Subject: 15 mL conical tube for high-speed spinning

Hello,

We supply rotors and adapters to biology laboratories. Our customers want to spin small samples much harder than ordinary 15 mL tubes allow, then wash the tube and use it again. Please design a reusable conical centrifuge tube with a screw cap. We expect to sell 300,000 a year, at a middle price.

It must hold 15 mL and survive 50,000 x g when full, in our 25 degree fixed-angle rotor, where the tip runs at a radius of 108 mm. The solids should gather in a small pellet at the tip. We make the adapters ourselves with a 17.2 mm bore for the barrel, and can shape the rest of the cavity to your tube. The same tube must also drop into ordinary racks with holes of 17.2 to 17.5 mm.

The rotor lid allows 135 mm of height over everything. The places are close together, so nothing may be wider than 20 mm. A filled, closed tube may weigh 25 g at most.

Users wear gloves. The cap should come off in no more than two and a half turns, and the closed tube must not drip when turned over. The tube sits deep in the rotor and must still be easy to pull out; allow for a 30 N pull. An 8 mm pipette has to pass through the mouth. Users need to read the volume at every half millilitre from 2 to 15 mL, within 3%.

Between runs it is washed, wiped with 70% ethanol or dilute bleach, and steamed at 121 °C for 20 minutes.

Regards

## Design

**What the spin does to a 15 mL tube**

At 50,000 x g, water pressure rises by 1,000 kg/m³ × 490,500 m/s² = 0.49 MPa for each millimetre of radial depth. A filled tube of about 21 g presses on its seat with at most 0.021 × 490,500 = 10 kN. Hand loads are small beside this: a 30 N pull and the closing torque. Steam, ethanol and bleach limit the materials.

**Letting the adapter carry the load**

1. **The cavity supports the tube.** Polypropylene yields near 28 MPa. A free wall 1.0 mm thick on a 7.45 mm inner radius reaches that at 28 × 1.0 / 7.45 = 3.8 MPa, or 8 mm of radial depth. Doubling the wall does not rescue a column several times deeper. The customer can shape the adapter, so the tube is a liner that rests against a matching cone and bore.

2. **The barrel is 16.9 mm across, with a 1.0 mm wall.** It has 0.3 mm of total play in the 17.2 mm bore. The wall stretches 0.3 / 16.9 = 1.8% before it is supported, about 21 MPa at a modulus of 1,200 MPa. A 17.5 mm hole doubles that strain, so it serves for racks and slow runs only. A 1.5 mm wall would make the tube roughly 13 mm taller for the same volume and use up the height limit.

3. **The cone is 25 mm long and 24.6 degrees included.** Its half angle is 12.3 degrees, and about 14 inside the lowest 10 mm, where the wall thickens. Both are less than the rotor's 25, so the outer side still slopes towards the tip by more than 10 degrees and solids slide down. A cone shorter than 5.45 / tan 25° = 11.7 mm would hold them back. The tip is nominally 6 mm across, with rounded edges.

**A closure hardly wider than the barrel**

4. **The barrel narrows to a 13 mm neck.** The alternative is a straight tube, moulded on a plain core, with no seam. With the thread outside the barrel at 17.9 mm, a 20 mm cap has a skirt of only 1.05 mm, or 0.7 mm under 0.35 mm flutes. With the thread sunk into the barrel, 0.5 mm of wall is left under its root. The narrow neck allows a 17.8 mm cap with a 1.9 mm skirt near its lower edge. The throat is 10.2 mm, which leaves an 8 mm pipette 1.1 mm a side.

5. **Neck and shoulder have a 1.4 mm wall.** They cannot touch the cavity. The extra wall runs out over 4 mm into the barrel, and the neck meets the shoulder with a 3 mm outside radius. Under the thread roots 0.9 mm remains.

6. **The cap is light, and the adapter holds its side.** The cap weighs about 1.2 g and sits near a radius of 108 − 113 × sin 25° = 60 mm, at about 28,000 x g. It therefore pulls with 0.0012 × 9.81 × 28,000 = 330 N, mostly sideways. With the cap free, I estimate a peak of 39 MPa in the neck and shoulder, which is above yield. The adapter therefore needs an 18.0 mm counterbore round the cap and a total depth of 117 mm. The roof is 1.6 mm thick and sunk 1.7 mm below the cap's edge to save weight.

7. **A tab pulls the tube out.** The counterbore hides the cap's flutes. Raising the fluted wall by 4.8 mm would add about 0.2 g; the whole tab weighs about 0.13 g. It stands 4.8 mm above the cap's edge and tapers from 3.2 to 2.2 mm thick.

**Sealing a blown mouth**

8. **The seal lies on the rim.** A plug lip needs an exact bore, and blowing controls only the outside of the wall. A flat silicone ring, 1.2 mm thick, sits between roof and rim. It is stretched 3% over a spigot on the cap, so it stays there when the cap is off.

9. **The ring is the stop.** It is squeezed 0.3 mm, or 25%. The roof then stays 0.9 mm above the rim, and the skirt's lower edge more than 2 mm above the shoulder. With friction of 0.3 at the thread and 0.4 at the ring, 500 N mm gives 500 / (0.48 + 0.3 × 6.75 + 0.4 × 6.05) = about 100 N. Over the 34 mm² rim that is 2.9 MPa.

10. **The thread is round, 14 × 1.5 mm, with two starts.** The threads part after 5.5 mm of lift. A 3 mm lead does this in 1.8 turns; a single start would need 3.7. The lead angle is 4 degrees, well below the friction angle, so the cap stays closed.

**Reading the volume**

11. **There are 27 ticks: 14 long and 13 short.** Their heights follow from the inside shape, including the heavier tip and shoulder. Above the cone each millilitre takes 5.7 mm, and the last one about 6 mm. The long ticks carry their numbers, 2 to 15: without them users would have to count, and one tick miscounted is an error of at least 0.5 / 15 = 3.3%. The ink lies in beds 0.07 mm deep, which leave 0.93 mm of barrel wall.

**Materials and making, at 300,000 a year**

- **Tube: medical polypropylene, blow moulded and inked.** It bears steam, ethanol and bleach; polycarbonate is clearer but suffers from repeated steaming and alcohol. No solid core could leave the narrow mouth. A blown injected preform would avoid a seam at the tip, but our shop blows from an extruded parison. The wall is therefore 1.3 mm at the tip, thinning to 1.0 mm at 10 mm up, where the seam ends. The mould parts through the axis. A knife trims the rim and tail, so no chips get inside.
- **Cap: medical polypropylene, injection moulded on an unscrewing core.** The sides have 1.5 degrees of draft and the flutes open towards the top. The gate is on the axis, in the tab, which keeps weld lines off the ring's seat.
- **Sealing ring: silicone, compression moulded.** It parts at the face away from the rim, so flash cannot cross the seal.
- **Bought in:** resin, silicone compound and ink. There are no bought components.

**Order of assembly**

1. Blow the tube, trim it and ink the ticks, numbers and marking.
2. Push the ring over the cap's spigot from below.
3. Hold the barrel and screw the cap on to 500 N mm.
4. Check sample tubes for leaks, and the scale by weighing water.

**Check against the brief**

- **15 mL:** met. The level is about 100.5 mm above the tip, and the tube holds 16.3 mL to the brim.
- **50,000 x g:** to be tested, and claimed only for a full tube in the matching adapter. With the cap's side free, stay under about 28,000 x g, an estimate. The racks fix the barrel's size, so the tube also drops into adapters without our seats; the back of the barrel is therefore marked "50,000 x g only when full and in matching adapter".
- **Small pellet at the tip:** to be tested; the cone slopes the right way.
- **Racks and adapter bore:** met as drawn, 16.9 mm in 17.2 mm; roundness and straightness as blown, and growth after repeated spins, are to be tested.
- **Height:** met, 121.8 mm with the tab, of 135 mm.
- **Width:** met, 17.8 mm of 20 mm.
- **Filled mass:** met, about 21 g of 25 g.
- **Opening:** met, 1.8 turns of 2.5; a gloved grip on the flutes is to be tested.
- **No drips:** to be tested, on the trimmed rim and in the spin.
- **Easy to pull out, 30 N:** the tab root sees 30 / (3.2 × 9) = 1.0 MPa; the blown thread and a gloved grip on the tab are to be tested.
- **8 mm pipette:** met, through a 10.2 mm throat.
- **Volume within 3%:** to be tested. A wall error of 0.05 mm shifts the bore area by 1.3%, and the volume at the 2 mL tick by about 1.9%.
- **Washing and steam:** the materials suit; shape after repeated cycles, and the ink under steam, ethanol and bleach, are to be tested. Steam with the cap off or laid on loosely, or the tube may collapse as it cools.
- **Middle price:** not costed; moulds, material, inking and assembly must be worked out at 300,000 a year before release.

Weak spots, of which I accept only the last:

- The pinch seam crosses the tip, where pressure is highest, and its strength is unproved. A split would spill the sample and unbalance the rotor, so full tubes, steamed repeatedly, must survive 50,000 x g before release; if the seam opens, we need the injected preform, from another shop.
- The heavier neck and tip depend on the parison. If the wall comes out even, the neck is near 1.0 mm, with 0.5 mm under the thread roots, and has less in reserve. This stays open: the parison must be adjusted until cut samples show 1.4 mm at the neck and 1.3 mm at the tip.
- The tube cannot stand by itself.

design.py (build123d, millimetres) builds the pieces and their assembly, and ends with product, the parts list, where each made piece names the folder of its shop programs. Its other words: bodies: what moves as one, the first standing still; joins: how the copies of a body hold; joints: a tree, each at 0 in the pose drawn; holds_by: the pair that keeps a setting, or hand, or load; stops: copies that meet at the end of a range; order: each copy with the way it comes from, and how far; show: about six seconds of the product at work; stands: false if it is held, hung or bolted down; comes_out: pulls right out; tube: a soft hose that may be pinched shut; yearly: how many are made in a year; spec: the ratings, loads, sizes and flows of such a product.

FILE: design.py
from math import atan, cos, pi, radians, sqrt, tan

from build123d import *


BARREL_D = 16.9  # barrel of the standard "tube 15", for rack and rotor holes of 17.2 to 17.5
WALL = 1.0
NECK_WALL, NECK_BLEND = 1.4, 4.0  # shoulder and neck carry the cap; their wall runs out into the barrel
TIP_WALL, SEAM_H = 1.3, 10.0  # the wall is heavier as far as the seam runs
TIP_D, TIP_R = 6.0, 1.3
CONE_H = 25.0
KNEE_R = 8.0
SHOULDER_Z, SHOULDER_R = 99.6, 7.5
NECK_D, NECK_R = 13.0, 3.0
RIM_Z = 112.8

THREAD_D, PITCH, STARTS = 14.0, 1.5, 2
TURNS = 1.5
LAND_H, RUN_OUT = 0.8, 1.5  # over and under the full thread
LEAD = STARTS * PITCH
THREAD_DEPTH = (THREAD_D - NECK_D) / 2
THREAD_TOP = RIM_Z - LAND_H
THREAD_END = THREAD_TOP - TURNS * LEAD

# Graduation: a long tick for each millilitre, a short one for each half
# The ink lies in round-bottomed beds, so shallow that the wall keeps its strength
FIRST_ML, LAST_ML = 2, 15
TICK_R, TICK_DEPTH = 0.2, 0.07
TICK_START, LONG_ARC, SHORT_ARC = 182, 98, 78

# Numbers beside the long ticks, and the limit of the spin up the back, in beds as deep as the ticks
TEXT_SIZE, NUMBER_X = 3.5, 2.0
MARKING = [("50,000 x g only when full", (62, 2.3)), ("and in matching adapter", (62, -2.3))]

# Cap
CAP_D, CAP_H, CAP_DRAFT = 17.8, 11.0, 1.5
CAP_EDGE_R = 0.8
DISH_D, DISH_DEPTH, DISH_DRAFT = 15.0, 1.7, 10
CAP_DEPTH = 7.7  # the roof lies low and is no thicker than the skirt, to spare the neck in the spin
CAP_LEAD = 0.5
INSIDE_R = 0.4
FLUTES = 18
FLUTE_R, FLUTE_DEPTH, BAND_H = 1.4, 0.35, 1.0
NOTCH_R, NOTCH_DEPTH, NOTCH_H = 0.6, 0.55, 3.0  # the deeper top of each flute
TAB_T, TAB_H, TAB_DRAFT = 3.2, 6.5, 4.5
TAB_L = 9.0  # ends inside the spigot, so that no sink lies behind the sealing ring
TAB_CORNER_R, TAB_EDGE_R, TAB_ROOT_R = 2.0, 0.3, 0.4
SPIGOT_D, SPIGOT_WALL, SPIGOT_H = 10.4, 0.7, 2.2  # carries the sealing ring, clear of the mouth
SPIGOT_DRAFT, SPIGOT_R, GROOVE_R = 0.5, 0.3, 0.2
CAP_TURN = -7
ROOF_Z = CAP_H - DISH_DEPTH

# Sealing ring: silicone of 70 Shore A, stretched over the spigot and squeezed between roof and rim
RING_D, RING_BORE, RING_T = 13.4, 10.1, 1.2
SQUEEZE = 0.3  # at the closing torque
RING_Z = RIM_Z - SQUEEZE
CAP_Z = RING_Z + RING_T - CAP_DEPTH


def round_corners(sketch, *corners):
    """Rounds the sketch's corner at each (point, radius)."""
    for point, radius in corners:
        fillet(sketch.vertices().sort_by_distance(point)[0], radius)


def tube_body(wall=0.0, neck_wall=0.0, tip_wall=0.0):
    """Cone, barrel, shoulder and threaded neck as a solid; with the walls, the room inside them."""
    slant = atan((BARREL_D - TIP_D) / 2 / CONE_H)
    step = (BARREL_D - NECK_D) / 2
    barrel, neck, thread = BARREL_D / 2 - wall, NECK_D / 2 - neck_wall, THREAD_D / 2 - neck_wall
    tip, seam_end = ((TIP_D / 2 + z * tan(slant) - t / cos(slant), z)
                     for z, t in ((tip_wall, tip_wall), (SEAM_H, wall)))
    knee = (barrel, CONE_H + wall * tan(slant / 2))
    shoulder = (BARREL_D / 2 - neck_wall, SHOULDER_Z)
    throat = (neck, SHOULDER_Z + sqrt(step * (2 * (SHOULDER_R - neck_wall) - step)))
    with BuildPart() as body:
        with BuildSketch(Plane.XZ) as section:
            with BuildLine():
                Polyline(throat, (neck, THREAD_END - RUN_OUT), (thread, THREAD_END), (thread, RIM_Z), (0, RIM_Z),
                         (0, tip_wall), tip, seam_end, knee, (barrel, SHOULDER_Z - NECK_BLEND), shoulder)
                RadiusArc(shoulder, throat, neck_wall - SHOULDER_R)
            make_face()
            round_corners(section, (tip, TIP_R - wall), (knee, KNEE_R - wall), (throat, NECK_R + neck_wall))
        revolve(axis=Axis.Z)
    return body.part


def tick_heights():
    """The liquid's level at each half millilitre, from the room inside."""
    room, bore_area = tube_body(WALL, NECK_WALL, TIP_WALL), pi * (BARREL_D / 2 - WALL) ** 2
    levels, z = [], CONE_H
    for half in range(2 * FIRST_ML, 2 * LAST_ML + 1):
        while abs(lack := 500 * half - room.split(Plane.XY.offset(z), Keep.BOTTOM).volume) > 1:
            z += lack / bore_area
        levels.append(z)
    return levels


def outside_r(z):
    """The radius of barrel or shoulder at a height."""
    return BARREL_D / 2 - SHOULDER_R + sqrt(SHOULDER_R ** 2 - max(z - SHOULDER_Z, 0) ** 2)


def text_beds(plane, texts, align):
    """Ink beds for each (text, place), cut straight in from the plane's front, as the mould opens."""
    core = tube_body(TICK_DEPTH, TICK_DEPTH, TICK_DEPTH)
    with BuildPart() as beds:
        with BuildSketch(plane):
            for text, place in texts:
                with Locations(place):
                    Text(text, TEXT_SIZE, align=(align, Align.CENTER))
        extrude(amount=BARREL_D)
        add(core, mode=Mode.SUBTRACT)
    return beds.part


def make_tube():
    outside, room, ticks = tube_body(), tube_body(WALL, NECK_WALL, TIP_WALL), tick_heights()
    labels = [(str(ml), (NUMBER_X, z)) for ml, z in enumerate(ticks[::2], FIRST_ML)]
    numbers, marking = text_beds(Plane.XZ, labels, Align.MIN), text_beds(Plane.ZX, MARKING, Align.CENTER)
    with BuildPart() as tube:
        add(outside)
        add(room, mode=Mode.SUBTRACT)
        # Land and thread start under the rim
        with BuildSketch(Plane.XZ):
            Polygon((THREAD_D / 2, THREAD_TOP), (THREAD_D / 2, RIM_Z), (NECK_D / 2, RIM_Z),
                    (NECK_D / 2, THREAD_TOP + THREAD_DEPTH), align=None)
        revolve(axis=Axis.Z, mode=Mode.SUBTRACT)
        # Ticks
        for heights, arc in ((ticks[::2], LONG_ARC), (ticks[1::2], SHORT_ARC)):
            with BuildSketch(Plane.XZ.rotated((0, 0, TICK_START))):
                with Locations(*[(outside_r(z) + TICK_R - TICK_DEPTH, z) for z in heights]):
                    Circle(TICK_R)
            revolve(axis=Axis.Z, revolution_arc=arc, mode=Mode.SUBTRACT)
        # Numbers and marking
        add(numbers, mode=Mode.SUBTRACT)
        add(marking, mode=Mode.SUBTRACT)
    return tube.part


def flute(radius, depth, start):
    """A round-ended rod that lies depth deep in the cap's skirt, from the height start upward."""
    with BuildPart() as rod:
        Cylinder(radius, CAP_H + radius, align=(Align.CENTER, Align.CENTER, Align.MIN))
        Sphere(radius, arc_size2=0, align=(Align.CENTER, Align.CENTER, Align.MAX))
    return Pos(CAP_D / 2 + radius - depth, 0, 0) * Rot(0, -CAP_DRAFT, 0) * Pos(0, 0, start + radius) * rod.part


def make_cap():
    edge = (CAP_D / 2 - CAP_H * tan(radians(CAP_DRAFT)), CAP_H)
    dish_root = (DISH_D / 2 - DISH_DEPTH * tan(radians(DISH_DRAFT)), ROOF_Z)
    lean, spigot_z = SPIGOT_H * tan(radians(SPIGOT_DRAFT)), CAP_DEPTH - SPIGOT_H
    skirt_root, spigot_root = (THREAD_D / 2, CAP_DEPTH), (SPIGOT_D / 2 - SPIGOT_WALL, CAP_DEPTH)
    nose, groove_root = (SPIGOT_D / 2 - lean, spigot_z), (SPIGOT_D / 2, CAP_DEPTH)
    skirt = [skirt_root, (THREAD_D / 2, CAP_LEAD), (THREAD_D / 2 + CAP_LEAD, 0), (CAP_D / 2, 0), edge]
    roof = [(DISH_D / 2, CAP_H), dish_root, (0, ROOF_Z), (0, CAP_DEPTH)]
    spigot = [spigot_root, (SPIGOT_D / 2 - SPIGOT_WALL + lean, spigot_z), nose, groove_root]
    grooves = [flute(FLUTE_R, FLUTE_DEPTH, BAND_H), flute(NOTCH_R, NOTCH_DEPTH, CAP_H - NOTCH_H)]
    with BuildPart() as tab:
        with BuildSketch(Plane.XY.offset(ROOF_Z)):
            Rectangle(TAB_T, TAB_L)
        extrude(amount=TAB_H, taper=TAB_DRAFT)
        fillet(tab.edges().group_by(Axis.Z)[-1].sort_by(SortBy.LENGTH)[:2], TAB_CORNER_R)
        flanks = tab.faces().sort_by(Axis.X)
        fillet([e for f in (flanks[0], flanks[-1]) for e in f.edges().sort_by(Axis.Z)[1:]], TAB_EDGE_R)
    with BuildPart() as cap:
        with BuildSketch(Plane.XZ) as section:
            Polygon(*skirt, *roof, *spigot, align=None)
            round_corners(section, (edge, CAP_EDGE_R), (dish_root, INSIDE_R), (spigot_root, INSIDE_R),
                          (nose, SPIGOT_R), (groove_root, GROOVE_R), (skirt_root, INSIDE_R))
        revolve(axis=Axis.Z)
        # Pull tab, blended into the roof
        add(tab.part)
        floor = cap.faces().filter_by(Plane.XY).sort_by(Axis.Z)[-3]
        fillet(floor.inner_wires()[0].edges(), TAB_ROOT_R)
        # Grip
        for groove in grooves:
            with PolarLocations(0, FLUTES, start_angle=90):
                add(groove, mode=Mode.SUBTRACT)
    return cap.part


def make_sealing_ring():
    with BuildPart() as ring:
        with BuildSketch():
            Circle(RING_D / 2)
            Circle(RING_BORE / 2, mode=Mode.SUBTRACT)
        extrude(amount=RING_T)
    return ring.part


if __name__ == "__main__":
    assembly = Compound(children=[
        Location((0, 0, 0)) * make_tube(),  # Tube-1
        Location((0, 0, CAP_Z), (0, 0, CAP_TURN)) * make_cap(),  # Cap-1
        Location((0, 0, RING_Z)) * make_sealing_ring(),  # Sealing ring-1
    ])

OPEN = round(360 * (THREAD_TOP - CAP_Z - CAP_LEAD) / LEAD)  # the threads have parted
OFF = 4 * 360  # the skirt stands clear over the rim
RING_FREE = 360 * SQUEEZE / LEAD  # the ring has left the rim
ON_FLUTES = [CAP_D / 2, 0, CAP_Z + CAP_H / 2]
ON_TAB = [0, 0, CAP_Z + ROOF_Z + TAB_H / 2]
ON_BARREL = [BARREL_D / 2, 0, SHOULDER_Z - 15]
CLOSING, FREE_DRAG = 500, 2  # N mm: ring squeezed on the rim, thread alone
WEIGHT, CAP_WEIGHT = 0.21, 0.012  # N: the closed tube with 15 mL of water, and the cap alone
REACH = 100  # travel of a pipette down to the cone
# Rotor cavity for the rated spin: the tube's own cone, a bore for the barrel, and a counterbore that bears the cap
CAVITY_D, CAP_SEAT_D, CAVITY_DEPTH = 17.2, 18.0, CAP_Z + CAP_H  # only the tab stands out
CAVITY = f"rotor hole {CAVITY_D} mm, {CAVITY_DEPTH:.0f} deep, with cone seat and cap seat {CAP_SEAT_D}"

product = {
    "name": "15 mL conical high-speed centrifuge tube",
    "yearly": 300000,
    "pieces": {
        "Tube": {"folder": "tube", "material": "PP medical", "finish": "translucent white plastic",
                 "threads": [{"male": True, "d": THREAD_D, "pitch": PITCH, "starts": STARTS,
                              "from": [0, 0, THREAD_END], "to": [0, 0, THREAD_TOP]}]},
        "Cap": {"folder": "cap", "material": "PP medical", "finish": "white plastic",
                "threads": [{"male": False, "d": THREAD_D, "pitch": PITCH, "starts": STARTS,
                             "from": [0, 0, CAP_LEAD], "to": [0, 0, CAP_DEPTH - INSIDE_R]}]},
        "Sealing ring": {"folder": "sealing_ring", "material": "silicone", "finish": "white rubber"},
    },
    "bodies": {"tube": ["Tube-1"], "cap": ["Cap-1", "Sealing ring-1"]},
    "joins": [["Sealing ring-1", "Cap-1", "press"]],
    "joints": [{"name": "unscrew", "type": "screw", "on": "tube", "moves": "cap", "at": [0, 0, THREAD_END],
                "axis": [0, 0, 1], "pitch": LEAD, "range": [0, OFF], "comes_out": True,
                "holds_by": ["Sealing ring-1", "Tube-1"]}],
    "stops": [{"joint": "unscrew", "at": 0, "between": ["Sealing ring-1", "Tube-1"]}],
    "order": [{"put": ["Tube-1"]},
              {"group": "closure", "steps": [{"put": ["Cap-1"]},
                                             {"put": ["Sealing ring-1"], "from": [0, 0, -1], "travel": CAP_H}]},
              {"put": ["@closure"], "from": [0, 0, 1], "travel": CAP_H}],
    "show": [{"move": {"unscrew": OFF}, "seconds": 3}, {"move": {"unscrew": 0}, "seconds": 3}],
    "stands": False,
    "spec": {
        "size": [CAP_D, CAP_D, CAP_Z + ROOF_Z + TAB_H], "grams": 6,
        "mates": [["Tube-1", "tube 15"]],
        "wetted": ["Tube-1", "Cap-1", "Sealing ring-1"], "meets": ["water", "ethanol", "bleach", "autoclave"],
        # The rcf holds at the tip of a full tube in CAVITY, which bears cone, barrel and the cap's side
        "range_c": [-5, 121], "rcf": 50000,
        "loads": [{"on": "Cap-1", "newtons": 30, "way": [0, 0, 1], "at": ON_TAB}],
        "flows": [{"of": "water", "bar": 1, "in": [0, 0, SHOULDER_Z], "out": [CAP_D, 0, RIM_Z],
                   "open": {"unscrew": OFF}, "shut": {"unscrew": 0}}],
        "acts": [
            {"act": "screw cap open", "joint": "unscrew", "from": 0, "to": OPEN, "grip": "Cap-1", "at": ON_FLUTES,
             "hold": "Tube-1", "by": [["Sealing ring-1", "Tube-1"], ["Cap-1", "Tube-1"]], "source": "worked",
             "curve": [[0, 0], [3, CLOSING / 2], [RING_FREE, FREE_DRAG], [OPEN, FREE_DRAG]]},
            {"act": "lift cap off", "mate": "cap", "grip": "Cap-1", "at": ON_FLUTES, "hold": "Tube-1",
             "by": ["weight"], "source": "worked", "curve": [[0, CAP_WEIGHT], [10, CAP_WEIGHT]]},
            {"act": "fill by pipette", "mate": "serological pipette, tube 8 mm", "at": [0, 0, RIM_Z], "hold": "Tube-1",
             "by": [], "source": "worked", "curve": [[0, 0], [RIM_Z - SHOULDER_Z, 0]]},
            {"act": "screw cap close", "joint": "unscrew", "from": OPEN, "to": 0, "grip": "Cap-1", "at": ON_FLUTES,
             "hold": "Tube-1", "by": [["Sealing ring-1", "Tube-1"], ["Cap-1", "Tube-1"]], "source": "worked",
             "curve": [[OPEN, FREE_DRAG], [RING_FREE, FREE_DRAG], [0, CLOSING]]},
            {"act": "tube into hole", "mate": CAVITY, "grip": "Cap-1", "at": ON_TAB, "by": ["weight"],
             "source": "worked", "curve": [[0, -WEIGHT], [CAVITY_DEPTH, -WEIGHT]]},
            {"act": "tube from hole", "mate": CAVITY, "grip": "Cap-1", "at": ON_TAB, "by": ["weight"],
             "source": "worked", "curve": [[0, WEIGHT], [CAVITY_DEPTH, WEIGHT]]},
            {"act": "draw off by pipette", "mate": "serological pipette, tube 8 mm", "at": [0, 0, RIM_Z],
             "hold": "Tube-1", "by": [], "source": "worked", "curve": [[0, 0], [REACH, 0]]},
            {"act": "pour", "mate": "vessel 15 ml", "grip": "Tube-1", "at": ON_BARREL, "by": ["weight"],
             "source": "worked", "curve": [[0, 0], [65, 5], [120, 1]]},
        ],
    },
}
